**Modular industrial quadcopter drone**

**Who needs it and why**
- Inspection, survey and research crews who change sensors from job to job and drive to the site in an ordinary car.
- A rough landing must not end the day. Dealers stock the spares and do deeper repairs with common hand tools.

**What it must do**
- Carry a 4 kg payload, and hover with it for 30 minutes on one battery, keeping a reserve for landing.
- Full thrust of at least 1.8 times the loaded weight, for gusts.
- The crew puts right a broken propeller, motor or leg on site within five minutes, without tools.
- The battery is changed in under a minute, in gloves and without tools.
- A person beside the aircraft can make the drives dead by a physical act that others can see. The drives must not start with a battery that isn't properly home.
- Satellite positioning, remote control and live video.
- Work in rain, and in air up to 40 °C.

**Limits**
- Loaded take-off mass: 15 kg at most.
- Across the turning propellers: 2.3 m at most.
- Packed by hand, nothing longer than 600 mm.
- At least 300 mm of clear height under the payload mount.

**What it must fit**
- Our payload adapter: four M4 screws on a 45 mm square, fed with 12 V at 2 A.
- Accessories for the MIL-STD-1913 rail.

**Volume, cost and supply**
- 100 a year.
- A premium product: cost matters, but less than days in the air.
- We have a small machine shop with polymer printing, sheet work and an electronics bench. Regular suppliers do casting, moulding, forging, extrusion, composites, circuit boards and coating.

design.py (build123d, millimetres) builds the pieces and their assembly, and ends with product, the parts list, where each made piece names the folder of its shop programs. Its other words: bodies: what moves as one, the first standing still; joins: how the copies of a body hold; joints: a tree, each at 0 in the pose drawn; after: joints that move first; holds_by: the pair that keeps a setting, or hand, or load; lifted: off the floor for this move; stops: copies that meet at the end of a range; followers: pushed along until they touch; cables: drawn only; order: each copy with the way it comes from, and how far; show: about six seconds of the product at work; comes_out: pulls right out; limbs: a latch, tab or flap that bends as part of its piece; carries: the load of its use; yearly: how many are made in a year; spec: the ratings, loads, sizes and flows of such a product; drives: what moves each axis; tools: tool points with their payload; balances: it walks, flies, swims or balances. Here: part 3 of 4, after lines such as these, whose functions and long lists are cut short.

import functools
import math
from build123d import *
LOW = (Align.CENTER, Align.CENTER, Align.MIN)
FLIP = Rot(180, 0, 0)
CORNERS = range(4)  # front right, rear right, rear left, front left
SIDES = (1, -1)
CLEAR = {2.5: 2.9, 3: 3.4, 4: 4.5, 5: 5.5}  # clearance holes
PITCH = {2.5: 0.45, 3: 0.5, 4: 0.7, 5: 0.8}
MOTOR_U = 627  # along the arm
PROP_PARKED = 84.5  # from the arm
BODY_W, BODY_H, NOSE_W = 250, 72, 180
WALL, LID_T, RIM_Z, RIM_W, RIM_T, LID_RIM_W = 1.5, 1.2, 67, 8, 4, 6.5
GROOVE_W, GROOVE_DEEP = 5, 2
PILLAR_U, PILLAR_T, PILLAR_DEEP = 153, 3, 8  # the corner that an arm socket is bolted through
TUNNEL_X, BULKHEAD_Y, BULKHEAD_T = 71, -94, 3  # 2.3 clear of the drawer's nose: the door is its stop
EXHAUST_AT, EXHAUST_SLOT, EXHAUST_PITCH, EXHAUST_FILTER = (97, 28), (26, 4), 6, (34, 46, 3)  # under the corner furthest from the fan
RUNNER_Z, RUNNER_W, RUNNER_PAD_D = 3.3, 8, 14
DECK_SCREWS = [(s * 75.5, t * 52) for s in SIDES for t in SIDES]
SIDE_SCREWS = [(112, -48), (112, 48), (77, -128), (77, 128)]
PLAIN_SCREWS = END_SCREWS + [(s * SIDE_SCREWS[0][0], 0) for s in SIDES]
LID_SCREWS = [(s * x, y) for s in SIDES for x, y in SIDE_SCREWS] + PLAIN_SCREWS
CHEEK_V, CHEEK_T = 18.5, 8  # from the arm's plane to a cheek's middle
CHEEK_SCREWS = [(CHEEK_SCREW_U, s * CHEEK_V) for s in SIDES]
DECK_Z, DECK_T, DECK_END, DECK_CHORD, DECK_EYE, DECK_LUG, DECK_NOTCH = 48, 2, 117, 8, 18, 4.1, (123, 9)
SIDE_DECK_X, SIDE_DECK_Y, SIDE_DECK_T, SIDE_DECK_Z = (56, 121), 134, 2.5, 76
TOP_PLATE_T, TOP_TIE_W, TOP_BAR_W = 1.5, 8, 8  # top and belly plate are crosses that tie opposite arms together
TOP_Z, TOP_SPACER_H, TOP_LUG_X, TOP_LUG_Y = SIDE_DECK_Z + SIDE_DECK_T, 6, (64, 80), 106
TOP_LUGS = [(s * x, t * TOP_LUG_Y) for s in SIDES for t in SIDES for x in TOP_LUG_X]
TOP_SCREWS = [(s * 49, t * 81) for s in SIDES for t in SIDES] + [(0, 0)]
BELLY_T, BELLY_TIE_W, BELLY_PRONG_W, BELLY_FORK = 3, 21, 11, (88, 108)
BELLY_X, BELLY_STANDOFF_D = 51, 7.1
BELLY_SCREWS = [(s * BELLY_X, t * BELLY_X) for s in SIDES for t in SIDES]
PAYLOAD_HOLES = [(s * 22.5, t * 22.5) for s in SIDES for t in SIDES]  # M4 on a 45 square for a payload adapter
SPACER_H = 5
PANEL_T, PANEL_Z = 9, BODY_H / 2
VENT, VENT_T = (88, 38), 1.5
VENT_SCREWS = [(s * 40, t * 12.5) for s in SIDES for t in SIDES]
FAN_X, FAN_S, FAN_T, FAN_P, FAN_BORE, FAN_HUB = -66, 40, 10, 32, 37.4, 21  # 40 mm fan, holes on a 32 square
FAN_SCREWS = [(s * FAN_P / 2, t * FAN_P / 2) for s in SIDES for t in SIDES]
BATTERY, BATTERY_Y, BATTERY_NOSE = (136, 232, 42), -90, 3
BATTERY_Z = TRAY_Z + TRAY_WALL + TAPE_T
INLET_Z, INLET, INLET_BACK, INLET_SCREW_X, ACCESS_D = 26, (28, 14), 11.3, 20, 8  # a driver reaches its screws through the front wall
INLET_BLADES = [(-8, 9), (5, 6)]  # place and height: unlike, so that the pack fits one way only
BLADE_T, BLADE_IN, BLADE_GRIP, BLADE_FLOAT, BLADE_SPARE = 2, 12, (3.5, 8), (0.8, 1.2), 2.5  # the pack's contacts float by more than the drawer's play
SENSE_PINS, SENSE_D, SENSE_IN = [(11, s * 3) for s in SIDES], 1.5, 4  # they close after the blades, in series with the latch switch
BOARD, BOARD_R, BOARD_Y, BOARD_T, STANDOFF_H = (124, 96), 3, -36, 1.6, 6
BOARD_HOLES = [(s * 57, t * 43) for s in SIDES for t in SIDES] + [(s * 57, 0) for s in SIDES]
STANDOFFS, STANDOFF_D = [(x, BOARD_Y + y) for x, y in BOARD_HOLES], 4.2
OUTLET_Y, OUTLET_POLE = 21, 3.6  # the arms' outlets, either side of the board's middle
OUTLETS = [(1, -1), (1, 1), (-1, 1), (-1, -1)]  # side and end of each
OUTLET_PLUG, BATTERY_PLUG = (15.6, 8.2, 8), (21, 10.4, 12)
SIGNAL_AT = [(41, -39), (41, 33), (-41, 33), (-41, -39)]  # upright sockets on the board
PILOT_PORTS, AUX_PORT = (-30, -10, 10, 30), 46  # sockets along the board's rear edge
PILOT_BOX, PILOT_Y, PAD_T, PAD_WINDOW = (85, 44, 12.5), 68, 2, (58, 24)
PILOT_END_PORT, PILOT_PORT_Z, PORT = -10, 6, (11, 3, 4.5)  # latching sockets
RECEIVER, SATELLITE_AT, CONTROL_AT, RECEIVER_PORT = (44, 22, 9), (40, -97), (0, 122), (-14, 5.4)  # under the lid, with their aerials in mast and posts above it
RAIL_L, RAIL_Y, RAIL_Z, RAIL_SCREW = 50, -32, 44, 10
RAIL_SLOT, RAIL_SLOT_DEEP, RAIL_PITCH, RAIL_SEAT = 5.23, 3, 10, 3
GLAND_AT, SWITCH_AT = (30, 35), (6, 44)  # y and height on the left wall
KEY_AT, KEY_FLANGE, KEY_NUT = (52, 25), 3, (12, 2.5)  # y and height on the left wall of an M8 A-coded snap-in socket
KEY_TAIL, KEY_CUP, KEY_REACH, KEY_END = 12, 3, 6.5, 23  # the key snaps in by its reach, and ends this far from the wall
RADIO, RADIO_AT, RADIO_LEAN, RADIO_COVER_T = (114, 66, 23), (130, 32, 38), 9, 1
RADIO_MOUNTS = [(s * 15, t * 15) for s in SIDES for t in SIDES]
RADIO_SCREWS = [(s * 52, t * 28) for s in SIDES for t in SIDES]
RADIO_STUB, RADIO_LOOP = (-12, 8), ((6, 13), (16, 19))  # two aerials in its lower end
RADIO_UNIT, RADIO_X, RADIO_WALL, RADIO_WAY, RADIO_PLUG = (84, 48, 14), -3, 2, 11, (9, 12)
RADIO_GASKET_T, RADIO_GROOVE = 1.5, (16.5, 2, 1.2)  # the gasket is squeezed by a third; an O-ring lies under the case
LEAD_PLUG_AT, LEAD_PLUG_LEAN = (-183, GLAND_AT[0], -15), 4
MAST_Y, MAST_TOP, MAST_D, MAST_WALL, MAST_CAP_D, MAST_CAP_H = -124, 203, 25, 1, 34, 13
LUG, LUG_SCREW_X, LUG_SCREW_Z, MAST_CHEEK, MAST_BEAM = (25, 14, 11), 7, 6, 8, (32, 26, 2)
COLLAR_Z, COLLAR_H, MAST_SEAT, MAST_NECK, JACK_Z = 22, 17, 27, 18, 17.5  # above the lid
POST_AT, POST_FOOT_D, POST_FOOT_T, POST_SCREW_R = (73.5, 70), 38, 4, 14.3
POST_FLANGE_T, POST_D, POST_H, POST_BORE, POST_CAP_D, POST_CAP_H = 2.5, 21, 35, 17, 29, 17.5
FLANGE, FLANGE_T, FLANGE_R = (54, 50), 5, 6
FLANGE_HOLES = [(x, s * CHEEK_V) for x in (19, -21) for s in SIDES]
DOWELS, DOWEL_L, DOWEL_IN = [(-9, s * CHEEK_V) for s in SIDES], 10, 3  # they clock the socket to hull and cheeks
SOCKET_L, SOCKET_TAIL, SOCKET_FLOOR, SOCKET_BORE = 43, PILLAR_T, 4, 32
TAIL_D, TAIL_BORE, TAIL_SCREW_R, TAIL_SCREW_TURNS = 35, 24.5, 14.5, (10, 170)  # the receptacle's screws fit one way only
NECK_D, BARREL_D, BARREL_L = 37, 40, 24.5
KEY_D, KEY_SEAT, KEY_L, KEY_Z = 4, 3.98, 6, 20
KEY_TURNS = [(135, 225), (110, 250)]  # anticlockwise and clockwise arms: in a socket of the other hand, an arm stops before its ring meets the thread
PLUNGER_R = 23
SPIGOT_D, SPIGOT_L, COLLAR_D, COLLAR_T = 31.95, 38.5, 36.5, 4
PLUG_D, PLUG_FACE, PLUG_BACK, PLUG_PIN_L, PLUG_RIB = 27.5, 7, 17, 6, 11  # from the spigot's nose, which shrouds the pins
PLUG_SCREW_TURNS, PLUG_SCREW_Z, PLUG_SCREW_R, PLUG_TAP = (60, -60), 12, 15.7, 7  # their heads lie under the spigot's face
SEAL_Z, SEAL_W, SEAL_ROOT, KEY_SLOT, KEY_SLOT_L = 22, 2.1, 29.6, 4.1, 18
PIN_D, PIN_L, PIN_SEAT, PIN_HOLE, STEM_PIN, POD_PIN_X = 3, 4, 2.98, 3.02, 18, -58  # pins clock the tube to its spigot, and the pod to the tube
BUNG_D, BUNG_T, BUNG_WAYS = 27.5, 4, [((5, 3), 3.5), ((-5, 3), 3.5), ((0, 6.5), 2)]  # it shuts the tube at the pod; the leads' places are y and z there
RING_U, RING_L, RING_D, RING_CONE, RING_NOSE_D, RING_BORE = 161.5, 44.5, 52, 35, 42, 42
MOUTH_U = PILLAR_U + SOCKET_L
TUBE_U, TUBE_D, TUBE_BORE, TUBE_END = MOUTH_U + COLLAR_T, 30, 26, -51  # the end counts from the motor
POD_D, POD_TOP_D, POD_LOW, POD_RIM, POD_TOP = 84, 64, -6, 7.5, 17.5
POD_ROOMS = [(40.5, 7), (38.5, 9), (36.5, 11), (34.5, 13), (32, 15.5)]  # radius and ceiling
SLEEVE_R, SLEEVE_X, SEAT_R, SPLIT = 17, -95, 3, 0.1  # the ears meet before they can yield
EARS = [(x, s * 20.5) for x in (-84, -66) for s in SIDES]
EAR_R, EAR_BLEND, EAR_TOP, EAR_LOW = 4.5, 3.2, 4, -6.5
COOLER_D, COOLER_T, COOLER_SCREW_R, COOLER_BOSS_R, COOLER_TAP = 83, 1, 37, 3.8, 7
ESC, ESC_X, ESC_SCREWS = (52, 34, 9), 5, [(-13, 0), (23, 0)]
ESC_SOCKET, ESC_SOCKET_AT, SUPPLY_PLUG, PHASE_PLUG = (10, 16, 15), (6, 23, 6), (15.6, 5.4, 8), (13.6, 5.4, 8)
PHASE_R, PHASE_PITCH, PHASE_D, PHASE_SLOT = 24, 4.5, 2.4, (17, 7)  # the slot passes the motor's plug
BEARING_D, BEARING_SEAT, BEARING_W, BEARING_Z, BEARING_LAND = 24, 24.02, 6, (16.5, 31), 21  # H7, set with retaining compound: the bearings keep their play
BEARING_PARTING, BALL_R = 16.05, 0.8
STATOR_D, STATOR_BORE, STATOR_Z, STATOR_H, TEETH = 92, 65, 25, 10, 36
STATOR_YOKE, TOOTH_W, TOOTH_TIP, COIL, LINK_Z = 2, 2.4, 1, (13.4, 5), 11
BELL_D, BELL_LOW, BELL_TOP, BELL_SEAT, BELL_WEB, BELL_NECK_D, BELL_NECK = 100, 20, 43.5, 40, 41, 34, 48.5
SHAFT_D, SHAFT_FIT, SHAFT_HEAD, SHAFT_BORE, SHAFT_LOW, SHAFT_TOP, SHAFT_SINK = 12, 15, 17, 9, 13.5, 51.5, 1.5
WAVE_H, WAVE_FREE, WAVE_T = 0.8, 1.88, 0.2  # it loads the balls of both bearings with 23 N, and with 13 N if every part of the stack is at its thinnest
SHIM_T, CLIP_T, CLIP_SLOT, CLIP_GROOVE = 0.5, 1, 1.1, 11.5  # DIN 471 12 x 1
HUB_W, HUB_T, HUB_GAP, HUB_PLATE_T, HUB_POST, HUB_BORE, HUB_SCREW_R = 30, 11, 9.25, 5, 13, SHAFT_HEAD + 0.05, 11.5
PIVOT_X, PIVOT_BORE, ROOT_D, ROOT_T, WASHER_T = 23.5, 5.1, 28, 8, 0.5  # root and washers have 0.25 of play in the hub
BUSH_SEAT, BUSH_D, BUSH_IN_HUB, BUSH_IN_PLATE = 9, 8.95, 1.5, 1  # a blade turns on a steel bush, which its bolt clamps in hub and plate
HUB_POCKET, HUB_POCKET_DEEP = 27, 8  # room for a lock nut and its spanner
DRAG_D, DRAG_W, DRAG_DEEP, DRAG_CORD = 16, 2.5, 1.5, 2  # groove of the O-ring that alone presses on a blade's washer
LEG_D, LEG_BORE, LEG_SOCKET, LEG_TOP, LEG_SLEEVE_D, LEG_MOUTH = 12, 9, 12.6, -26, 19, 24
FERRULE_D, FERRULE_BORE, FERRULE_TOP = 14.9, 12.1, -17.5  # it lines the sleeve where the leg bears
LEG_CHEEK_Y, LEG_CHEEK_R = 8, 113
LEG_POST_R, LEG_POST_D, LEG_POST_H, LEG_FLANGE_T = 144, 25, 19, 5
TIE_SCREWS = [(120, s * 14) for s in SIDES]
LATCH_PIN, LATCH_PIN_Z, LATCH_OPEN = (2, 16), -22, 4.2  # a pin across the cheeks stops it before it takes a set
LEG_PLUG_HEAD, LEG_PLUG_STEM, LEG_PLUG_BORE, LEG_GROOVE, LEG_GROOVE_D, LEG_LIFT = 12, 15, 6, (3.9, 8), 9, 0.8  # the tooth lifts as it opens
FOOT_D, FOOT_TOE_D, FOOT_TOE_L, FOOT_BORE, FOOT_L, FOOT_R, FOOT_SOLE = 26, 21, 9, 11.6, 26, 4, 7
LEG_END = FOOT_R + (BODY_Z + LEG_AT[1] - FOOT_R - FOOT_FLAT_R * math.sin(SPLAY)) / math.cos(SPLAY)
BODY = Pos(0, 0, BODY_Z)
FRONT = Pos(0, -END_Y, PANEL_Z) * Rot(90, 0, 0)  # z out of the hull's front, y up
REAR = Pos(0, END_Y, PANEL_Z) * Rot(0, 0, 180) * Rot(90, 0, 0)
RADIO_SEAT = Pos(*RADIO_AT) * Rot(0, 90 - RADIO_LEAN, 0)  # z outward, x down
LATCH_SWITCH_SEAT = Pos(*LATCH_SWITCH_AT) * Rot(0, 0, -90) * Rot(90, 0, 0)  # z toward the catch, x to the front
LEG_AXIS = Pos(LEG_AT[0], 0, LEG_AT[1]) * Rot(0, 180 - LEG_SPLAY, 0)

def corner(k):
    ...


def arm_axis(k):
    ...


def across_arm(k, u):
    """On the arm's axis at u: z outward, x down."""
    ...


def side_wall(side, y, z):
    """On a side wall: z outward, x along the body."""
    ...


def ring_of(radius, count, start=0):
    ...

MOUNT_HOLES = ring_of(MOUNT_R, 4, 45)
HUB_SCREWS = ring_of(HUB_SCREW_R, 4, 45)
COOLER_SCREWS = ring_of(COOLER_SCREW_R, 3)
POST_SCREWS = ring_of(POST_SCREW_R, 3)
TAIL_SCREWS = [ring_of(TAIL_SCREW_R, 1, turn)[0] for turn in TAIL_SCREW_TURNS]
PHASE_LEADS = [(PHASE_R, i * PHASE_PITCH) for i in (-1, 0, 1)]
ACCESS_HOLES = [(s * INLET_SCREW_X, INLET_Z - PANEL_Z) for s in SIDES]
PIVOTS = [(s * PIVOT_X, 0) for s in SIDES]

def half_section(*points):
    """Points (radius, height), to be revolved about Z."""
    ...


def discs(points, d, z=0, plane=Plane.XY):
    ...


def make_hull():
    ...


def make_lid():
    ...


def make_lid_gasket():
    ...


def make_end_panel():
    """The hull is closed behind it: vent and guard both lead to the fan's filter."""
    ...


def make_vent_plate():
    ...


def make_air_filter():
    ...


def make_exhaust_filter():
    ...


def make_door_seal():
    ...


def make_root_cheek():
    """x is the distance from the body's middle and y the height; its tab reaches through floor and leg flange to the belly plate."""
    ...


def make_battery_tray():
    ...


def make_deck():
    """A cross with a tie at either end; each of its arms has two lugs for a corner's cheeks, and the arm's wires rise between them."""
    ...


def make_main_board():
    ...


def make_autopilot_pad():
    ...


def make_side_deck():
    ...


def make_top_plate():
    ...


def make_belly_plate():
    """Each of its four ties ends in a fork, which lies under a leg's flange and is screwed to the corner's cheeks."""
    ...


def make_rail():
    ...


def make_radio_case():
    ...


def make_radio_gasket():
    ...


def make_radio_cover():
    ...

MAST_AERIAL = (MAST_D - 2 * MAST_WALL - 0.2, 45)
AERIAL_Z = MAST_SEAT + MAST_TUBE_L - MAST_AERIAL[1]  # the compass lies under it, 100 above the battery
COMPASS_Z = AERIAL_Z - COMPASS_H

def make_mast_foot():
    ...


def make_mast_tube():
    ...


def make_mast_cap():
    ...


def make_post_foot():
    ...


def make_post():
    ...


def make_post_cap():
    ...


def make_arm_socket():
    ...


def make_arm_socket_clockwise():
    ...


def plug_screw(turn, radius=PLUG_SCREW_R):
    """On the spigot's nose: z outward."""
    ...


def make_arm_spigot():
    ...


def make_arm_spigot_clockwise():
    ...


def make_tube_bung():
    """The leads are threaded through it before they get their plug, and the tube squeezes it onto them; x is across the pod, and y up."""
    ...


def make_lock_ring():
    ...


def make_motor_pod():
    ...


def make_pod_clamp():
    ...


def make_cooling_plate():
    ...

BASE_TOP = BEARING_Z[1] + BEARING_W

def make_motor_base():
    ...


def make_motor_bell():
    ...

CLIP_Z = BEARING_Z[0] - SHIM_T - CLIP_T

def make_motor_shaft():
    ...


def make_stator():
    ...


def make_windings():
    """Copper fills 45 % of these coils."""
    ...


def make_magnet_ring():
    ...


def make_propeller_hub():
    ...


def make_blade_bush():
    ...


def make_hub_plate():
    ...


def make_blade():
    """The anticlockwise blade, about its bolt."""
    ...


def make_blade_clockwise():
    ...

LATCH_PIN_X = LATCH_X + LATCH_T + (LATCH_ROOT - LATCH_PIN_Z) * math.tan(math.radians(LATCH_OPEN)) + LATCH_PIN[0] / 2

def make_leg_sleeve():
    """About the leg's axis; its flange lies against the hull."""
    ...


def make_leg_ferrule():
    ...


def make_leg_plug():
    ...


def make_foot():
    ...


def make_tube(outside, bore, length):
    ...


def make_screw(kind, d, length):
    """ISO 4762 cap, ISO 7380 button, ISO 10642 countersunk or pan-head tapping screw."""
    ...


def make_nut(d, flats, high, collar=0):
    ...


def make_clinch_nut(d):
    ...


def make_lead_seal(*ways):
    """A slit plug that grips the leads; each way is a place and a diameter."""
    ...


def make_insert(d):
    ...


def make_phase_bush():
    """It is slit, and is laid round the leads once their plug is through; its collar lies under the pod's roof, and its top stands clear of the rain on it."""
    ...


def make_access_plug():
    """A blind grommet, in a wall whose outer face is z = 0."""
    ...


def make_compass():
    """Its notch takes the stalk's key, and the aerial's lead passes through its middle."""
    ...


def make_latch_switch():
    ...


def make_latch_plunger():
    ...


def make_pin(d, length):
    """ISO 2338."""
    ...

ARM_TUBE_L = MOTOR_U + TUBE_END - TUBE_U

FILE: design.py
def make_arm_tube():
    with BuildPart() as tube:
        add(make_tube(TUBE_D, TUBE_BORE, ARM_TUBE_L))
        extrude(discs([(0, STEM_PIN)], PIN_HOLE, plane=Plane.YZ), amount=TUBE_D, mode=Mode.SUBTRACT)
        extrude(discs([(0, ARM_TUBE_L + POD_PIN_X - TUBE_END)], PIN_HOLE, plane=Plane.YZ), amount=-TUBE_D, mode=Mode.SUBTRACT)
    return tube.part


def make_o_ring(bore, cord=1.5):
    with BuildPart() as ring:
        Torus((bore + cord) / 2, cord / 2)
    return ring.part


def make_plunger_body():
    with BuildPart() as body:
        revolve(half_section((0, -9), (1.7, -9), (2, -8.7), (2, -0.3), (1.7, 0), (1.23, 0), (1.23, -0.15), (1.3, -0.15), (1.3, -5.5), (0, -5.5)), Axis.Z)
        with Locations((0, 0, -9)):
            Box(5, 0.6, 1.4, mode=Mode.SUBTRACT)
    return body.part


def make_plunger_ball():
    with BuildPart() as ball:
        with Locations((0, 0, -0.45)):
            Sphere(1.25)
    return ball.part


CONTACTS = [((0, 5), 4), ((0, -5), 4), ((-6.5, 2), 1.5), ((-6.5, -2), 1.5)]  # two power and two signal pins
MATE_Z = MOUTH_U - SPIGOT_L - PILLAR_U


def make_arm_receptacle():
    """Its contacts float behind funnels, and its nose reaches into the spigot."""
    flange, pilot, face = TAIL_D / 2 - 0.2, TAIL_BORE / 2 - 0.05, MATE_Z + PLUG_FACE - 0.2
    with BuildPart() as receptacle:
        revolve(half_section((0, -SOCKET_TAIL - 8), (10, -SOCKET_TAIL - 8), (10, -SOCKET_TAIL - 2), (flange, -SOCKET_TAIL - 2), (flange, -SOCKET_TAIL),
                             (pilot, -SOCKET_TAIL), (pilot, face - 1), (pilot - 1, face), (0, face)), Axis.Z)
        Box(TAIL_D, 2 * CHEEK_V - CHEEK_T - 2, TAIL_D, mode=Mode.INTERSECT)
        with Locations(*TAIL_SCREWS):
            Hole(1.35)
        for at, d in CONTACTS:
            with Locations((*at, face)):
                CounterSinkHole(d / 2 + 0.15, d / 2 + 0.9, 8, 90)
    return receptacle.part


def make_arm_plug():
    """Its rib lies in the spigot's short slot."""
    with BuildPart() as plug:
        with Locations((0, 0, PLUG_FACE)):
            Cylinder(PLUG_D / 2 - 0.05, PLUG_BACK - PLUG_FACE, align=LOW)
            Box(SPIGOT_D / 2 - 0.8, KEY_SLOT - 0.1, PLUG_RIB - PLUG_FACE - 0.2, align=(Align.MAX, Align.CENTER, Align.MIN))
        for at, d in CONTACTS:
            extrude(discs([at], d, PLUG_FACE), amount=1 - PLUG_PIN_L)
            extrude(discs([at], d, PLUG_FACE + 1 - PLUG_PIN_L), amount=-1, taper=25)
        with Locations(*[plug_screw(turn) for turn in PLUG_SCREW_TURNS]):
            Hole(1.25, PLUG_TAP)
    return plug.part


def make_bearing_ring(outer):
    blank = make_tube(BEARING_D, BEARING_PARTING + 0.25, BEARING_W) if outer else make_tube(BEARING_PARTING - 0.25, SHAFT_D, BEARING_W)
    with BuildPart() as ring:
        add(blank)
        with Locations((0, 0, BEARING_W / 2)):
            Torus(BEARING_PARTING / 2, BALL_R + (0.03 if outer else 0), mode=Mode.SUBTRACT if outer else Mode.ADD)
    return ring.part


def make_wave_washer():
    rise = (WAVE_H + 0.1 - WAVE_T) / 2
    wave = lambda r: Edge.make_spline([(x, y, rise * (1 + math.cos(3 * math.atan2(y, x)))) for x, y in ring_of(r, 36)], periodic=True)
    with BuildPart() as washer:
        extrude(Face.make_surface_from_curves(wave(6.4), wave(7.8)), amount=WAVE_T, dir=(0, 0, 1))
    return washer.part


def make_circlip():
    inner = CLIP_GROOVE / 2
    with BuildPart() as clip:
        with BuildSketch():
            with Locations((0, 0.36)):
                Circle(inner + 1.44)
            with Locations((-3.35, -3.45), (3.35, -3.45)):
                Rectangle(3.4, inner + 3.3, align=(Align.CENTER, Align.MAX))
            Circle(inner + 3.3, mode=Mode.INTERSECT)
            Circle(inner, mode=Mode.SUBTRACT)
            Rectangle(3.3, 2 * inner + 2, align=(Align.CENTER, Align.MAX), mode=Mode.SUBTRACT)
            with Locations((-3.35, -6.55), (3.35, -6.55)):
                Circle(0.85, mode=Mode.SUBTRACT)
        extrude(amount=CLIP_T)
    return clip.part


def make_unit(size, radius=3):
    """A cased or potted electronic unit."""
    with BuildPart() as unit:
        with BuildSketch():
            RectangleRounded(size[0], size[1], radius)
        extrude(amount=size[2])
        chamfer(unit.edges().group_by(Axis.Z)[-1], 0.8)
    return unit.part


def make_speed_controller():
    """A socket stands at either side: supply and signal at -y, phases at +y."""
    x, y, _ = ESC_SOCKET_AT
    with BuildPart() as controller:
        with Locations((ESC_X, 0)):
            add(make_unit(ESC))
        with Locations(*[(x, s * y) for s in SIDES]):
            Box(*ESC_SOCKET, align=(Align.MIN, Align.CENTER, Align.MIN))
        extrude(discs(ESC_SCREWS, 3), amount=6, mode=Mode.SUBTRACT)
    return controller.part


def make_autopilot():
    long, wide, _ = PILOT_BOX
    with BuildPart() as pilot:
        add(make_unit(PILOT_BOX))
        with Locations(*[(x, -wide / 2, PILOT_PORT_Z) for x in PILOT_PORTS], *[Pos(s * long / 2, PILOT_END_PORT, PILOT_PORT_Z) * Rot(0, 0, 90) for s in SIDES]):
            Box(*PORT, mode=Mode.SUBTRACT)
    return pilot.part


def make_receiver(side):
    """Its latching socket faces the autopilot, to this side of y."""
    x, z = RECEIVER_PORT
    with BuildPart() as receiver:
        add(make_unit(RECEIVER))
        with Locations((x, side * RECEIVER[1] / 2, z)):
            Box(*PORT, mode=Mode.SUBTRACT)
    return receiver.part

def make_battery():
    """Its contacts float behind funnels, and a pair of leaves grips each blade."""
    face = Plane.XZ.shift_origin((0, 0, INLET_Z - BATTERY_Z))
    with BuildPart() as pack:
        Box(*BATTERY, align=(Align.CENTER, Align.MIN, Align.MIN))
        nose = pack.edges().group_by(Axis.Y)[0]
        chamfer([*nose.filter_by(Axis.Z), nose.sort_by(Axis.Z)[-1]], BATTERY_NOSE)
        with BuildSketch(face) as slots:
            for x, high in INLET_BLADES:
                with Locations((x, 0)):
                    Rectangle(BLADE_T + 2 * BLADE_FLOAT[0], high + 2 * BLADE_FLOAT[1])
        extrude(amount=-BLADE_IN - BLADE_SPARE, mode=Mode.SUBTRACT)
        extrude(offset(slots.sketch, 1, kind=Kind.INTERSECTION, mode=Mode.PRIVATE), amount=-1, taper=45, mode=Mode.SUBTRACT)
        with BuildSketch(Plane.XY.offset(INLET_Z - BATTERY_Z)):
            gap, (start, end) = BLADE_T / 2, BLADE_GRIP
            back = gap + BLADE_FLOAT[0]
            with Locations(*[(x, 0) for x, _ in INLET_BLADES]):
                for s in SIDES:
                    Polygon(*[(s * back, start - 2), (s * back, end + 1), (s * gap, end), (s * gap, start)][::s], align=None)
        extrude(amount=min(high for _, high in INLET_BLADES) / 2, both=True)
        extrude(discs(SENSE_PINS, SENSE_D + 2 * BLADE_FLOAT[1], plane=face), amount=-SENSE_IN - BLADE_SPARE, mode=Mode.SUBTRACT)
    return pack.part


def make_battery_inlet():
    """Blade connector; z runs from the bulkhead's back toward the front. Its face stays 2 from the pack."""
    pack = BULKHEAD_Y - BATTERY_Y
    with BuildPart() as inlet:
        with Locations((0, 0, pack + 2)):
            Box(*INLET, INLET_BACK - pack - 2, align=LOW)
        with BuildSketch(Plane.XY.offset(8)):
            RectangleRounded(2 * INLET_SCREW_X + 8, INLET[1], 3)
            with Locations(*[(s * INLET_SCREW_X, 0) for s in SIDES]):
                Circle(CLEAR[3] / 2, mode=Mode.SUBTRACT)
        extrude(amount=2)
        with BuildSketch(Plane.XY.offset(pack - BLADE_IN + 2)) as blades:
            for x, high in INLET_BLADES:
                with Locations((x, 0)):
                    Rectangle(BLADE_T, high)
        extrude(amount=BLADE_IN + 1)
        extrude(blades.sketch, amount=-2, taper=20)
        extrude(discs(SENSE_PINS, SENSE_D), amount=pack - SENSE_IN)
    return inlet.part


def make_fan_frame():
    with BuildPart() as frame:
        with BuildSketch():
            RectangleRounded(FAN_S, FAN_S, 3.4)
            Circle(FAN_BORE / 2, mode=Mode.SUBTRACT)
            with Locations(*FAN_SCREWS):
                Circle(1.65, mode=Mode.SUBTRACT)
        extrude(amount=FAN_T)
        with BuildSketch():
            Circle(FAN_HUB / 2)
            with PolarLocations(14.7, 3, -90):
                Rectangle(9.4, 3.8)
        extrude(amount=2)
    return frame.part


def make_fan_rotor():
    with BuildPart() as rotor:
        with Locations((0, 0, 2.4)):
            Cylinder(FAN_HUB / 2, FAN_T - 3, align=LOW)
        with Locations(*[Rot(0, 0, 360 * i / 7) * Pos(13.6, 0, 5.9) * Rot(40, 0, 0) for i in range(7)]):
            Box(8.4, 8.5, 0.8)
    return rotor.part


def make_gland():
    with BuildPart() as gland:
        revolve(half_section((2.6, -8), (6, -8), (6, 5.5), (8.3, 5.5), (8.3, 16), (7.6, 19), (6, 22), (2.6, 22)), Axis.Z)
        add(make_nut(6, 15, 3.5))
    return gland.part


def make_main_switch():
    with BuildPart() as switch:
        revolve(half_section((0, -20), (5, -20), (5, -12), (6, -12), (6, 0), (7, 0), (7, 0.8), (6.3, 1.5), (4.6, 1.5), (4.6, -2.6), (0, -2.6)), Axis.Z)
    return switch.part


def make_switch_button():
    with BuildPart() as button:
        revolve(half_section((0, -1), (4.5, -1), (4.5, 1.5), (4.2, 1.8), (0, 1.8)), Axis.Z)
    return button.part


def make_power_plug(wide, thick, long):
    with BuildPart() as plug:
        with BuildSketch(Plane.YZ) as face:
            Rectangle(wide, thick)
            chamfer(face.vertices().group_by(Axis.X)[-1], thick / 3)
        extrude(amount=long)
    return plug.part


def make_key_jack():
    """M8 A-coded socket, with M10 x 0.75 in the panel; the key comes from +z, and snaps into its groove."""
    floor = KEY_FLANGE - KEY_REACH - 0.5
    with BuildPart() as jack:
        revolve(half_section((0, -KEY_TAIL - KEY_CUP), (2.5, -KEY_TAIL - KEY_CUP), (2.5, -KEY_TAIL), (5, -KEY_TAIL), (5, 0), (6.5, 0), (6.5, KEY_FLANGE - 0.4), (6.1, KEY_FLANGE),
                             (4, KEY_FLANGE), (4, 1.9), (4.25, 1.6), (4.25, 1.1), (4, 0.8), (4, floor), (2.7, floor), (2.7, KEY_FLANGE - 0.5), (0, KEY_FLANGE - 0.5)), Axis.Z)
    return jack.part


def make_arming_key():
    """M8 A-coded shorting plug with a snap bead and a knurled grip, in the frame of its socket."""
    tip, ring, end = KEY_FLANGE - KEY_REACH, KEY_FLANGE + 4.5, KEY_END
    with BuildPart() as key:
        revolve(half_section((2.8, tip), (3.6, tip), (4, tip + 0.4), (4, 0.9), (4.2, 1.2), (4.2, 1.5), (4, 1.8), (4, KEY_FLANGE), (5, KEY_FLANGE), (5, ring), (3.4, ring), (2.8, end - 7), (1.5, end), (0, end),
                             (0, KEY_FLANGE), (2.8, KEY_FLANGE)), Axis.Z)
        with BuildSketch(Plane.XY.offset(KEY_FLANGE)), PolarLocations(5, 12):
            Rectangle(0.7, 0.7)
        extrude(amount=ring - KEY_FLANGE, mode=Mode.SUBTRACT)
    return key.part


def make_lead_plug():
    with BuildPart() as plug:
        revolve(half_section((0, 0), (3.5, 0), (5, -1.5), (5, -21), (3.6, -21), (3.6, -15), (0, -15)), Axis.Z)
    return plug.part


def make_rod(d, length):
    """A sheathed aerial."""
    with BuildPart() as rod:
        Cylinder(d / 2, length, align=LOW)
        fillet(rod.edges().group_by(Axis.Z)[-1], d / 5)
    return rod.part


def make_loop_aerial(span, legs):
    """A sheathed wire, bent to a U; both legs stand on z = 0."""
    with BuildPart() as loop:
        extrude(discs([(0, s * span / 2) for s in SIDES], 2.1), amount=legs)
        revolve(discs([(0, span / 2)], 2.1, legs), Axis((0, 0, legs), (1, 0, 0)), 180)
    return loop.part


def make_aerial_jack():
    with BuildPart() as jack:
        revolve(half_section((0, -3), (2.25, -3), (2.25, 0), (3.2, 0), (3.2, 7), (2.3, 7), (2.3, 5), (0, 5)), Axis.Z)
    return jack.part


# Where the groups stand

def coupling(k, u=PILLAR_U):
    return BODY * across_arm(k, u)


def pod_plug(k, side):
    """On a socket of the speed controller: x toward the tube."""
    x, y, z = ESC_SOCKET_AT
    return motor(k) * Pos(x, side * y, z) * Rot(0, 0, 180)


def under_lid(at):
    return BODY * Pos(*at, BODY_H - LID_T) * FLIP


def motor(k, z=0):
    return BODY * arm_axis(k) * Pos(MOTOR_U, 0, z)


def rotor(k, z=0):
    return motor(k, z) * Rot(0, 0, PROP_PARKED * (-1) ** k)


def blade_root(k, i, z=0):
    return rotor(k, BELL_NECK + HUB_T + WASHER_T + ROOT_T / 2 + z) * Rot(0, 0, 180 * i) * Pos(PIVOT_X, 0)


def leg(k, z=0):
    return BODY * corner(k) * LEG_AXIS * Pos(0, 0, z)


def outlet(k):
    side, end = OUTLETS[k]
    return BOARD_SEAT * Pos(side * BOARD[0] / 2, end * OUTLET_Y, BOARD_T + OUTLET_PLUG[1] / 2) * Rot(0, 0, 90 - 90 * side)


def post(side, z=0):
    return BODY * Pos(side * POST_AT[0], POST_AT[1], SIDE_DECK_Z + SIDE_DECK_T + z) * Rot(0, 0, 90 - 90 * side)


MAST = BODY * Pos(0, MAST_Y, BODY_H)
LUG_FACE = MAST * Pos(0, -LUG[1] / 2, LUG_SCREW_Z) * Rot(90, 0, 0)
INLET_SEAT = BODY * Pos(0, BULKHEAD_Y, INLET_Z) * Rot(90, 0, 0)
FAN = BODY * FRONT * Pos(FAN_X, 0, -WALL - FAN_T)
BOARD_SEAT = BODY * Pos(0, BOARD_Y, DECK_Z + STANDOFF_H)
PILOT_SEAT = BODY * Pos(0, PILOT_Y, DECK_Z + DECK_T)
RADIO_BOX = BODY * RADIO_SEAT
SWITCH_SEAT = BODY * side_wall(-1, *SWITCH_AT)
BATTERY_PLUG_SEAT = BOARD_SEAT * Pos(0, -BOARD[1] / 2, BOARD_T + BATTERY_PLUG[1] / 2) * Rot(0, 0, -90)
LEAD_PLUG = BODY * Pos(*LEAD_PLUG_AT) * Rot(0, LEAD_PLUG_LEAN, 0)
HUB_TOP = BELL_NECK + HUB_T + HUB_GAP + HUB_PLATE_T
SPIGOT_U = MOUTH_U - SPIGOT_L
KEY_SEAT_AT = BODY * side_wall(-1, *KEY_AT)
MAST_WAYS = [((0, 1.5), 1.8), ((0, -1.45), 2), ((1.8, 0), 1.2), ((-1.8, 0), 1.2)]  # the leads of its aerial, its compass and its jacks
POST_AERIAL = (POST_BORE - 0.2, 27)
AERIAL_X = RADIO[0] / 2 - 4  # where the radio's aerials begin
LOOP_CHORD = Vector(0, *RADIO_LOOP[1]) - Vector(0, *RADIO_LOOP[0])
LOOP_SEAT = RADIO_BOX * Location(Plane(Vector(AERIAL_X, *RADIO_LOOP[0]) + LOOP_CHORD / 2, LOOP_CHORD.cross(Vector(1, 0, 0)), (1, 0, 0)))

if __name__ == "__main__":
    sleeve, ferrule, leg_plug, foot, side_deck, rail = make_leg_sleeve(), make_leg_ferrule(), make_leg_plug(), make_foot(), make_side_deck(), make_rail()
    socket, socket_clockwise, spigot, spigot_clockwise = make_arm_socket(), make_arm_socket_clockwise(), make_arm_spigot(), make_arm_spigot_clockwise()
    cheek, lock_ring, arm_tube, bung, pod, clamp = make_root_cheek(), make_lock_ring(), make_arm_tube(), make_tube_bung(), make_motor_pod(), make_pod_clamp()
    cooler, base, bell, shaft, hub, hub_plate = make_cooling_plate(), make_motor_base(), make_motor_bell(), make_motor_shaft(), make_propeller_hub(), make_hub_plate()
    post_foot, post_body, post_cap = make_post_foot(), make_post(), make_post_cap()
    leg_tube = make_tube(LEG_D, LEG_BORE, LEG_END - FOOT_SOLE - LEG_TOP - LEG_PLUG_HEAD)
    stator, windings, magnets, esc = make_stator(), make_windings(), make_magnet_ring(), make_speed_controller()
    outer_ring, inner_ring = make_bearing_ring(True), make_bearing_ring(False)
    wave, shim, clip, blade_washer = make_wave_washer(), make_tube(15.5, SHAFT_D + 0.1, SHIM_T), make_circlip(), make_tube(24, BUSH_SEAT + 0.2, WASHER_T)
    blade, blade_clockwise, blade_bush, drag_ring = make_blade(), make_blade_clockwise(), make_blade_bush(), make_o_ring(DRAG_D - DRAG_CORD, DRAG_CORD)
    receptacle, arm_plug, seal, access_plug = make_arm_receptacle(), make_arm_plug(), make_o_ring(29), make_access_plug()
    key_pin, tube_pin, dowel, latch_pin = make_pin(KEY_D, KEY_L), make_pin(PIN_D, PIN_L), make_pin(PIN_D, DOWEL_L), make_pin(*LATCH_PIN)
    plunger, ball, jack, post_aerial = make_plunger_body(), make_plunger_ball(), make_aerial_jack(), make_rod(*POST_AERIAL)
    insert3, insert4, standoff = make_insert(3), make_insert(4), make_tube(STANDOFF_D, 3, STANDOFF_H)
    top_spacer, belly_standoff = make_tube(6, 3.2, TOP_SPACER_H), make_tube(BELLY_STANDOFF_D, 4, BELLY_T + SPACER_H)
    clinch3, clinch4, blade_nut, post_seal = make_clinch_nut(3), make_clinch_nut(4), make_nut(5, 8, 4.7, 1.5), make_lead_seal(((0, 0), 1.8))
    outlet_plug, supply_plug, phase_plug, phase_bush = make_power_plug(*OUTLET_PLUG), make_power_plug(*SUPPLY_PLUG), make_power_plug(*PHASE_PLUG), make_phase_bush()
    screw = functools.cache(make_screw)
    tapping = screw("tapping", 2.9, 9.5)
    assembly = Compound(children=[
        BODY * make_hull(),  # Hull-1
        BODY * make_lid(),  # Lid-1
        BODY * Pos(0, 0, RIM_Z - GROOVE_DEEP) * make_lid_gasket(),  # Lid gasket-1
        *[BODY * Pos(*p, RIM_Z) * insert3 for p in LID_SCREWS],  # Lid insert
        *[BODY * Pos(*p, BODY_H) * screw("button", 3, 10) for p in PLAIN_SCREWS],  # Lid screw
        *[BODY * Rot(0, 0, turn) * Pos(0, 0, SIDE_DECK_Z) * side_deck for turn in (0, 180)],  # Side deck
        *[BODY * Pos(s * x, y, SIDE_DECK_Z + SIDE_DECK_T) * screw("sunk", 3, 20) for s in SIDES for x, y in SIDE_SCREWS],  # Side deck screw
        BODY * Pos(0, 0, TOP_Z) * make_top_plate(),  # Top plate-1
        *[BODY * Pos(*p, TOP_Z - TOP_SPACER_H) * insert3 for p in TOP_SCREWS],  # Top insert
        *[BODY * Pos(*p, TOP_Z - TOP_SPACER_H) * top_spacer for p in TOP_SCREWS],  # Top spacer
        *[BODY * Pos(*p, TOP_Z + TOP_PLATE_T) * screw("button", 3, 12) for p in TOP_SCREWS],  # Top screw
        *[BODY * Pos(*p, SIDE_DECK_Z) * FLIP * clinch3 for p in TOP_LUGS],  # Lug nut
        *[BODY * Pos(*p, TOP_Z + TOP_PLATE_T) * screw("button", 3, 6) for p in TOP_LUGS],  # Lug screw
        BODY * Pos(0, 0, -SPACER_H - BELLY_T) * make_belly_plate(),  # Belly plate-1
        *[BODY * Pos(*p, -SPACER_H - BELLY_T) * belly_standoff for p in BELLY_SCREWS],  # Belly standoff
        *[BODY * Pos(*p, -SPACER_H) * clinch4 for p in PAYLOAD_HOLES],  # Payload nut
        *[BODY * Pos(*p, RUNNER_Z) * screw("sunk", 4, 10) for p in BELLY_SCREWS],  # Belly screw
        BODY * FRONT * make_end_panel(),  # End panel-1
        BODY * FRONT * Pos(0, 0, PANEL_T - VENT_T) * make_vent_plate(),  # Vent plate-1
        *[BODY * FRONT * Pos(*p) * insert3 for p in VENT_SCREWS],  # Vent insert
        *[BODY * FRONT * Pos(*p, PANEL_T) * screw("button", 3, 14) for p in VENT_SCREWS],  # Vent screw
        BODY * FRONT * Pos(FAN_X, 0) * make_air_filter(),  # Air filter-1
        BODY * Pos(*EXHAUST_AT, WALL) * make_exhaust_filter(),  # Exhaust filter-1
        FAN * make_fan_frame(),  # Fan frame-1
        FAN * make_fan_rotor(),  # Fan rotor-1
        *[FAN * Pos(*p, FAN_T + WALL) * screw("tapping", 4.2, 9.5) for p in FAN_SCREWS],  # Fan screw
        BODY * REAR * make_door_seal(),  # Door seal-1
        BODY * make_battery_tray(),  # Battery tray-1
        BODY * Pos(0, BATTERY_Y, BATTERY_Z) * make_battery(),  # Battery-1
        INLET_SEAT * make_battery_inlet(),  # Battery inlet-1
        *[INLET_SEAT * Pos(s * INLET_SCREW_X, 0, 10) * tapping for s in SIDES],  # Inlet screw
        *[BODY * FRONT * Pos(*p) * access_plug for p in ACCESS_HOLES],  # Access plug
        BODY * LATCH_SWITCH_SEAT * make_latch_switch(),  # Latch switch-1
        BODY * LATCH_SWITCH_SEAT * make_latch_plunger(),  # Latch plunger-1
        BODY * Pos(0, 0, DECK_Z) * make_deck(),  # Deck-1
        *[BODY * Pos(*p, DECK_Z + DECK_T) * tapping for p in DECK_SCREWS],  # Deck screw
        *[BODY * corner(k) * Pos(*p, DECK_Z + DECK_T) * screw("button", 4, 8) for k in CORNERS for p in CHEEK_SCREWS],  # Cheek screw
        *[BOARD_SEAT * Pos(*p, -STANDOFF_H) * standoff for p in BOARD_HOLES],  # Standoff
        BOARD_SEAT * make_main_board(),  # Main board-1
        *[BOARD_SEAT * Pos(*p, BOARD_T) * screw("button", 3, 6) for p in BOARD_HOLES],  # Board screw
        BATTERY_PLUG_SEAT * make_power_plug(*BATTERY_PLUG),  # Battery plug-1
        *[outlet(k) * outlet_plug for k in CORNERS],  # Outlet plug
        PILOT_SEAT * make_autopilot_pad(),  # Autopilot pad-1
        PILOT_SEAT * Pos(0, 0, PAD_T) * make_autopilot(),  # Autopilot-1
        under_lid(SATELLITE_AT) * make_receiver(-1),  # Satellite receiver-1
        under_lid(CONTROL_AT) * make_receiver(1),  # Control receiver-1
        *[BODY * side_wall(s, RAIL_Y, RAIL_Z) * rail for s in SIDES],  # Rail
        *[BODY * side_wall(s, RAIL_Y, RAIL_Z) * Pos(t * RAIL_SCREW, 0) * insert3 for s in SIDES for t in SIDES],  # Rail insert
        *[BODY * side_wall(s, RAIL_Y, RAIL_Z) * Pos(t * RAIL_SCREW, 0, RAIL_SEAT) * screw("cap", 3, 8) for s in SIDES for t in SIDES],  # Rail screw
        RADIO_BOX * make_radio_case(),  # Radio case-1
        RADIO_BOX * Pos(0, 0, 0.75 - RADIO_GROOVE[2]) * make_o_ring(15),  # Radio seal-1
        RADIO_BOX * Pos(0, 0, RADIO[2] - RADIO_GASKET_T * 2 / 3) * make_radio_gasket(),  # Radio gasket-1
        RADIO_BOX * Pos(0, 0, RADIO[2]) * make_radio_cover(),  # Radio cover-1
        RADIO_BOX * Pos(RADIO_X, 0, RADIO[2]) * FLIP * make_unit(RADIO_UNIT),  # Radio-1
        RADIO_BOX * Pos(0, 0, RADIO[2] - RADIO_UNIT[2]) * FLIP * make_rod(*RADIO_PLUG),  # Radio plug-1
        RADIO_BOX * Pos(AERIAL_X, *RADIO_STUB) * Rot(0, 90, 0) * make_rod(3, 17),  # Radio aerial-1
        LOOP_SEAT * make_loop_aerial(LOOP_CHORD.length, 7),  # Loop aerial-1
        *[RADIO_BOX * Pos(*p, RADIO_WALL) * tapping for p in RADIO_MOUNTS],  # Radio screw
        *[RADIO_BOX * Pos(*p, RADIO[2] + RADIO_COVER_T) * tapping for p in RADIO_SCREWS],  # Cover screw
        BODY * side_wall(-1, *GLAND_AT) * make_gland(),  # Gland-1
        BODY * side_wall(-1, *GLAND_AT) * Pos(0, 0, -WALL) * FLIP * make_nut(12, 17, 5),  # Gland nut-1
        LEAD_PLUG * make_lead_plug(),  # Payload plug-1
        SWITCH_SEAT * make_main_switch(),  # Main switch-1
        SWITCH_SEAT * make_switch_button(),  # Switch button-1
        SWITCH_SEAT * Pos(0, 0, -WALL) * FLIP * make_nut(12, 14, 2.5),  # Switch nut-1
        KEY_SEAT_AT * make_key_jack(),  # Key jack-1
        KEY_SEAT_AT * Pos(0, 0, -WALL) * FLIP * make_nut(10, *KEY_NUT),  # Key nut-1
        KEY_SEAT_AT * make_arming_key(),  # Arming key-1
        MAST * make_mast_foot(),  # Mast foot-1
        MAST * Pos(0, 0, MAST_SEAT) * make_mast_tube(),  # Mast tube-1
        BODY * Pos(0, MAST_Y, MAST_TOP) * make_mast_cap(),  # Mast cap-1
        MAST * Pos(0, 0, AERIAL_Z) * make_rod(*MAST_AERIAL),  # Mast aerial-1
        MAST * Pos(0, 0, COMPASS_Z) * make_compass(),  # Compass-1
        *[MAST * Pos(s * MAST_NECK / 2, 0, JACK_Z) * Rot(0, s * 90, 0) * jack for s in SIDES],  # Aerial jack
        *[LUG_FACE * Pos(s * LUG_SCREW_X, 0) * insert4 for s in SIDES],  # Mast insert
        *[LUG_FACE * Pos(s * LUG_SCREW_X, 0, MAST_CHEEK) * screw("button", 4, 16) for s in SIDES],  # Mast screw
        *[post(s) * post_foot for s in SIDES],  # Post foot
        *[post(s, POST_FOOT_T) * post_body for s in SIDES],  # Post
        *[post(s, POST_FOOT_T) * post_cap for s in SIDES],  # Post cap
        *[post(s, POST_FOOT_T + 6) * post_aerial for s in SIDES],  # Post aerial
        *[post(s, POST_FOOT_T + POST_FLANGE_T) * Pos(*p) * screw("sunk", 3, 12) for s in SIDES for p in POST_SCREWS],  # Post screw
        *[post(s, -SIDE_DECK_T) * Pos(*p) * FLIP * clinch3 for s in SIDES for p in POST_SCREWS],  # Post nut
        *[post(s, -SIDE_DECK_T) * post_seal for s in SIDES],  # Post seal
        MAST * Pos(0, 0, LUG[2] - 2) * make_lead_seal(*MAST_WAYS),  # Mast seal-1
        *[coupling(k) * socket for k in (0, 2)],  # Arm socket
        *[coupling(k) * socket_clockwise for k in (1, 3)],  # Arm socket clockwise
        *[BODY * corner(k) * Pos(0, s * CHEEK_V) * Rot(90, 0, 0) * cheek for k in CORNERS for s in SIDES],  # Root cheek
        *[coupling(k) * Pos(*p, DOWEL_IN - DOWEL_L) * dowel for k in CORNERS for p in DOWELS],  # Socket dowel
        *[coupling(k) * Pos(*p, FLANGE_T) * screw("button", 4, 14) for k in CORNERS for p in FLANGE_HOLES],  # Socket screw
        *[coupling(k) * Rot(0, 0, turn) * Pos(BARREL_D / 2 - 0.1, 0, KEY_Z) * Rot(0, -90, 0) * key_pin for k in CORNERS for turn in KEY_TURNS[k % 2]],  # Key pin
        *[coupling(k, RING_U - 0.2) * Pos(PLUNGER_R, 0) * plunger for k in CORNERS],  # Plunger body
        *[coupling(k, RING_U - 0.2) * Pos(PLUNGER_R, 0) * ball for k in CORNERS],  # Plunger ball
        *[coupling(k) * receptacle for k in CORNERS],  # Arm receptacle
        *[coupling(k) * Pos(*p, -SOCKET_TAIL - 2) * FLIP * screw("cap", 2.5, 6) for k in CORNERS for p in TAIL_SCREWS],  # Receptacle screw
        *[coupling(k, SPIGOT_U) * spigot for k in (0, 2)],  # Arm spigot
        *[coupling(k, SPIGOT_U) * spigot_clockwise for k in (1, 3)],  # Arm spigot clockwise
        *[coupling(k, SPIGOT_U + SEAL_Z + SEAL_W / 2) * seal for k in CORNERS],  # Spigot seal
        *[coupling(k, SPIGOT_U) * arm_plug for k in CORNERS],  # Arm plug
        *[coupling(k, SPIGOT_U) * plug_screw(turn) * screw("sunk", 2.5, 6) for k in CORNERS for turn in PLUG_SCREW_TURNS],  # Plug screw
        *[coupling(k, RING_U) * lock_ring for k in CORNERS],  # Lock ring
        *[coupling(k, TUBE_U) * arm_tube for k in CORNERS],  # Arm tube
        *[coupling(k, TUBE_U + STEM_PIN) * Pos(TUBE_D / 2 - 0.1, 0) * Rot(0, -90, 0) * tube_pin for k in CORNERS],  # Stem pin
        *[motor(k) * Pos(TUBE_END - BUNG_T, 0) * Rot(0, 0, 90) * Rot(90, 0, 0) * bung for k in CORNERS],  # Tube bung
        *[motor(k, SLEEVE_R - 0.1 - PIN_L) * Pos(POD_PIN_X, 0) * tube_pin for k in CORNERS],  # Pod pin
        *[motor(k) * pod for k in CORNERS],  # Motor pod
        *[motor(k) * clamp for k in CORNERS],  # Pod clamp
        *[motor(k, EAR_TOP) * Pos(*p) * screw("cap", 3, 10) for k in CORNERS for p in EARS],  # Clamp screw
        *[motor(k, POD_LOW - COOLER_T) * cooler for k in CORNERS],  # Cooling plate
        *[motor(k, POD_LOW - COOLER_T) * Pos(*p) * FLIP * screw("button", 3, 6) for k in CORNERS for p in COOLER_SCREWS],  # Plate screw
        *[motor(k, POD_LOW) * esc for k in CORNERS],  # Speed controller
        *[pod_plug(k, -1) * supply_plug for k in CORNERS],  # Supply plug
        *[pod_plug(k, 1) * phase_plug for k in CORNERS],  # Phase plug
        *[motor(k, POD_LOW - COOLER_T) * Pos(*p) * FLIP * screw("button", 3, 6) for k in CORNERS for p in ESC_SCREWS],  # Controller screw
        *[motor(k) * base for k in CORNERS],  # Motor base
        *[motor(k, POD_ROOMS[-1][1]) * Pos(*p) * FLIP * screw("button", 4, 8) for k in CORNERS for p in MOUNT_HOLES],  # Motor screw
        *[motor(k, POD_ROOMS[-1][1]) * phase_bush for k in CORNERS],  # Phase bush
        *[motor(k, STATOR_Z) * stator for k in CORNERS],  # Stator
        *[motor(k, STATOR_Z) * windings for k in CORNERS],  # Windings
        *[motor(k, z) * outer_ring for k in CORNERS for z in BEARING_Z],  # Bearing outer ring
        *[motor(k, z) * inner_ring for k in CORNERS for z in BEARING_Z],  # Bearing inner ring
        *[rotor(k) * bell for k in CORNERS],  # Motor bell
        *[rotor(k) * magnets for k in CORNERS],  # Magnet ring
        *[rotor(k) * shaft for k in CORNERS],  # Motor shaft
        *[rotor(k, BASE_TOP) * wave for k in CORNERS],  # Wave washer
        *[rotor(k, CLIP_Z + CLIP_T) * shim for k in CORNERS],  # Shim
        *[rotor(k, CLIP_Z) * clip for k in CORNERS],  # Circlip
        *[rotor(k, BELL_NECK) * hub for k in CORNERS],  # Propeller hub
        *[rotor(k, HUB_TOP - HUB_PLATE_T) * hub_plate for k in CORNERS],  # Hub plate
        *[rotor(k, HUB_TOP) * Pos(*p) * screw("sunk", 3, 30) for k in CORNERS for p in HUB_SCREWS],  # Hub screw
        *[rotor(k, HUB_TOP) * Pos(*p) * screw("sunk", 5, 25) for k in CORNERS for p in PIVOTS],  # Blade bolt

        *[rotor(k, BELL_NECK + HUB_POCKET_DEEP) * Pos(*p) * FLIP * blade_nut for k in CORNERS for p in PIVOTS],  # Blade nut
        *[rotor(k, BELL_NECK + HUB_T - BUSH_IN_HUB) * Pos(*p) * blade_bush for k in CORNERS for p in PIVOTS],  # Blade bush
        *[rotor(k, HUB_TOP - HUB_PLATE_T + DRAG_DEEP - DRAG_CORD / 2) * Pos(*p) * drag_ring for k in CORNERS for p in PIVOTS],  # Blade ring
        *[blade_root(k, i, z) * blade_washer for k in CORNERS for i in (0, 1) for z in (-ROOT_T / 2 - WASHER_T, ROOT_T / 2)],  # Blade washer
        *[blade_root(k, i) * blade for k in (0, 2) for i in (0, 1)],  # Blade anticlockwise
        *[blade_root(k, i) * blade_clockwise for k in (1, 3) for i in (0, 1)],  # Blade clockwise
        *[leg(k) * sleeve for k in CORNERS],  # Leg sleeve
        *[leg(k, FERRULE_TOP) * ferrule for k in CORNERS],  # Leg ferrule
        *[leg(k, LATCH_PIN_Z) * Pos(LATCH_PIN_X, LEG_CHEEK_Y) * Rot(90, 0, 0) * latch_pin for k in CORNERS],  # Latch pin
        *[BODY * corner(k) * Pos(*p) * FLIP * insert4 for k in CORNERS for p in TIE_SCREWS],  # Leg insert
        *[BODY * corner(k) * Pos(*p, -LEG_FLANGE_T - BELLY_T) * FLIP * screw("button", 4, 10) for k in CORNERS for p in CHEEK_SCREWS],  # Leg screw
        *[BODY * corner(k) * Pos(*p, -LEG_FLANGE_T - BELLY_T) * FLIP * screw("button", 4, 16) for k in CORNERS for p in TIE_SCREWS],  # Tie screw
        *[leg(k, LEG_TOP) * leg_plug for k in CORNERS],  # Leg plug
        *[leg(k, LEG_TOP + LEG_PLUG_HEAD) * leg_tube for k in CORNERS],  # Leg tube
        *[leg(k, LEG_END) * foot for k in CORNERS],  # Foot
    ])


# The product

def xyz(vector):
    return [round(v, 3) for v in vector]


def point(place, x=0, y=0, z=0):
    return (place * Pos(x, y, z)).position


def way(place, x=0, y=0, z=1):
    return xyz((point(place, x, y, z) - place.position).normalized())


def of(name, k, each=1):
    """The copies of a piece that belong to group k."""
    return [f"{name}-{k * each + i + 1}" for i in range(each)]


def one(name, k=0):
    return f"{name}-{k + 1}"


def handed(name, k):
    return one(f"{name} clockwise" if k % 2 else name, k // 2)


def blades(k):
    return of("Blade clockwise" if k % 2 else "Blade anticlockwise", k // 2, 2)


def made(name, material, finish, **more):
    return {name: {"folder": name.lower().replace(" ", "_"), "material": material, "finish": finish, **more}}


def bought(name, what, finish, grams=None, material=None, **more):
    facts = {"grams": grams, "material": material}
    return {name: {"bought": what, "finish": finish, **{key: value for key, value in facts.items() if value}, **more}}


def thread(d, at, start, end, male=False, pitch=None):
    return {"male": male, "d": d, "pitch": pitch or PITCH[d], "from": [*at, start], "to": [*at, end]}


def wire(d, finish, body, *corners, bend=7):
    """A cable that runs straight from corner to corner, and rounds each as widely as there is room for, up to bend diameters."""
    runs = [b - a for a, b in zip(corners, corners[1:])]
    turns = [0, *(math.tan(math.radians(a.get_angle(b)) / 2) for a, b in zip(runs, runs[1:])), 0]
    room = [run.length / max(a + b, 0.001) for run, a, b in zip(runs, turns, turns[1:])]
    through = [(corners[0], runs[0])]
    for i in range(1, len(runs)):
        reach = min(bend * d, room[i - 1], room[i]) * turns[i]
        for at, along in ((corners[i] - runs[i - 1].normalized() * reach, runs[i - 1]), (corners[i] + runs[i].normalized() * reach, runs[i])):
            if (at - through[-1][0]).length > 0.5 and (at - corners[-1]).length > 0.5:
                through.append((at, along))
    through.append((corners[-1], runs[-1]))
    return {"d": d, "finish": finish, "through": [[body, xyz(at), xyz(along.normalized())] for at, along in through]}


def inside(d, finish, *corners, bend=7):
    """A cable of the body; its corners are in the body's heights."""
    return wire(d, finish, "frame", *[c if isinstance(c, Vector) else point(BODY, *c) for c in corners], bend=bend)


def pair(*corners):
    """Both leads of a fan, switch or contact, side by side."""
    return [inside(1.2, finish, *[(x + s * 0.65, y + s * 0.65, z + (s * 0.65 if z == OVERHEAD else 0)) for x, y, z in corners]) for s, finish in ((1, RED), (-1, BLACK))]


RED, BLACK, GREY = "red rubber", "black rubber", "grey plastic"
BOARD_TOP = DECK_Z + STANDOFF_H + BOARD_T
BOARD_BACK = BOARD_Y + BOARD[1] / 2
OVERHEAD = 65.5  # height of the thin leads under the lid
LID_LEADS = BODY_H - LID_T - RECEIVER_PORT[1]  # and of those that end on a receiver


def upright(at, high=OVERHEAD):
    """The last two corners of a lead that comes down into an upright socket."""
    return (at[0], BOARD_Y + at[1], high), (at[0], BOARD_Y + at[1], BOARD_TOP + 4.2)


def arm_wiring(k):
    side, end = OUTLETS[k]
    back, nose, arm, cables = coupling(k, PILLAR_U - SOCKET_TAIL - 8), coupling(k, SPIGOT_U + PLUG_BACK), f"arm {k + 1}", []
    plug_x, (_, plug_y, plug_z) = ESC_SOCKET_AT[0] - SUPPLY_PLUG[2], ESC_SOCKET_AT
    in_pod = lambda *corners: [point(motor(k), *c) for c in corners]
    slack = lambda y, z: [(x, y, z + rise) for x, rise in zip(range(-320, -100, 30), (0, -8, 3, -8, 3, -8, 3, 0))]  # it lets the controller hang below the pod
    for pole, finish in ((1, RED), (-1, BLACK)):
        lead_in, plug = point(back, 0, 5 * pole, -11.5), point(outlet(k), OUTLET_PLUG[2], OUTLET_POLE * pole)
        lane = side * (85.5 - 3.5 * pole * side * end)  # over the deck, after rising between its lugs
        cables.append(inside(3.5, finish, point(back, 0, 5 * pole), lead_in, Vector(lead_in.X, lead_in.Y, plug.Z), Vector(lane, plug.Y, plug.Z), plug))
        y = 2.5 * pole - 2 - plug_y
        cables.append(wire(3.5, finish, arm, point(nose, 0, 5 * pole), *in_pod(*slack(5 * pole, 0), (-75, 5 * pole, 3), (-50, 5 * pole, 3), (-32 - 2.5 * pole, 5 * pole, plug_z), (-8, y, plug_z), (plug_x, y, plug_z)), bend=4))
    rise = point(back, -6.5, 0, -8)
    cables.append(inside(2, GREY, point(back, -6.5), rise, (rise.X, rise.Y, OVERHEAD), (side * 84, end * 66, OVERHEAD), *upright(SIGNAL_AT[k])))
    cables.append(wire(2, GREY, arm, point(nose, -6.5), *in_pod(*slack(0, 6.5), (-38, 0, 6.5), (-28, 0, 11), (-9, 5.5 - plug_y, plug_z), (plug_x, 5.5 - plug_y, plug_z))))
    for i, (x, y) in zip((1, 0, -1), PHASE_LEADS):  # a loop over the controller, from its plug to the windings
        start = plug_y + 3.5 * i
        turn = plug_x - (start - y) / 2 - 0.5
        cables.append(wire(PHASE_D, BLACK, arm, *in_pod((plug_x, start, plug_z), (turn, start, plug_z), (turn, y, plug_z), (x, y, plug_z), (x, y, STATOR_Z + LINK_Z)), bend=3))
    return cables


def lid_wiring():
    """Aerials, compass and receivers all come off with the lid; two looped leads join them to the autopilot."""
    (sat_x, sat_y), (control_x, control_y), (long, wide, _), port = SATELLITE_AT, CONTROL_AT, RECEIVER, RECEIVER_PORT[0]
    pilot_y, pilot_z = PILOT_Y + PILOT_END_PORT, DECK_Z + DECK_T + PAD_T + PILOT_PORT_Z
    to_pilot = lambda s: [(s * 68, 99, 55), (s * 68, pilot_y, 55), (s * (PILOT_BOX[0] / 2 - PORT[1] / 2), pilot_y, pilot_z)]
    post_low, deep = SIDE_DECK_Z + SIDE_DECK_T + POST_FOOT_T + 6, wide / 2 - PORT[1] / 2
    over_pilot = DECK_Z + DECK_T + PAD_T + PILOT_BOX[2] + 2.5
    (aerial, _), (compass, _), *jacks = MAST_WAYS
    heads = [[(*aerial, AERIAL_Z)], [(0, -7, COMPASS_Z), (0, -7, COMPASS_Z - 14), (*compass, MAST_SEAT + 10)], *[[(3.5 * x, 0, JACK_Z), (x, y, JACK_Z)] for (x, y), _ in jacks]]
    mast = [inside(d, BLACK, *[point(MAST, *c) for c in head], (x, MAST_Y + y, z), (sat_x + at, MAST_Y + y, z), (sat_x + at, sat_y - wide / 2, z), bend=3)
            for head, ((x, y), d), at, z in zip(heads, MAST_WAYS, (-18, -3, -13, -8), (63.8, 63.8, 63.8, 62.5))]
    return [
        *mast,
        *[inside(1.8, BLACK, (s * POST_AT[0], POST_AT[1], post_low), (s * POST_AT[0], POST_AT[1], 63.8), (s * 40, control_y - 6, 63.8), (control_x + s * long / 2, control_y - 6, 63.8), bend=3.5) for s in SIDES],
        inside(3, GREY, (sat_x + port, sat_y + deep, LID_LEADS), (sat_x + port, -76, LID_LEADS), (sat_x + port, -56, over_pilot), (sat_x + port, 99, over_pilot), *to_pilot(1), bend=4),
        inside(3, GREY, (control_x + port, control_y - deep, LID_LEADS), (control_x + port, 99, LID_LEADS), *to_pilot(-1), bend=4),
    ]
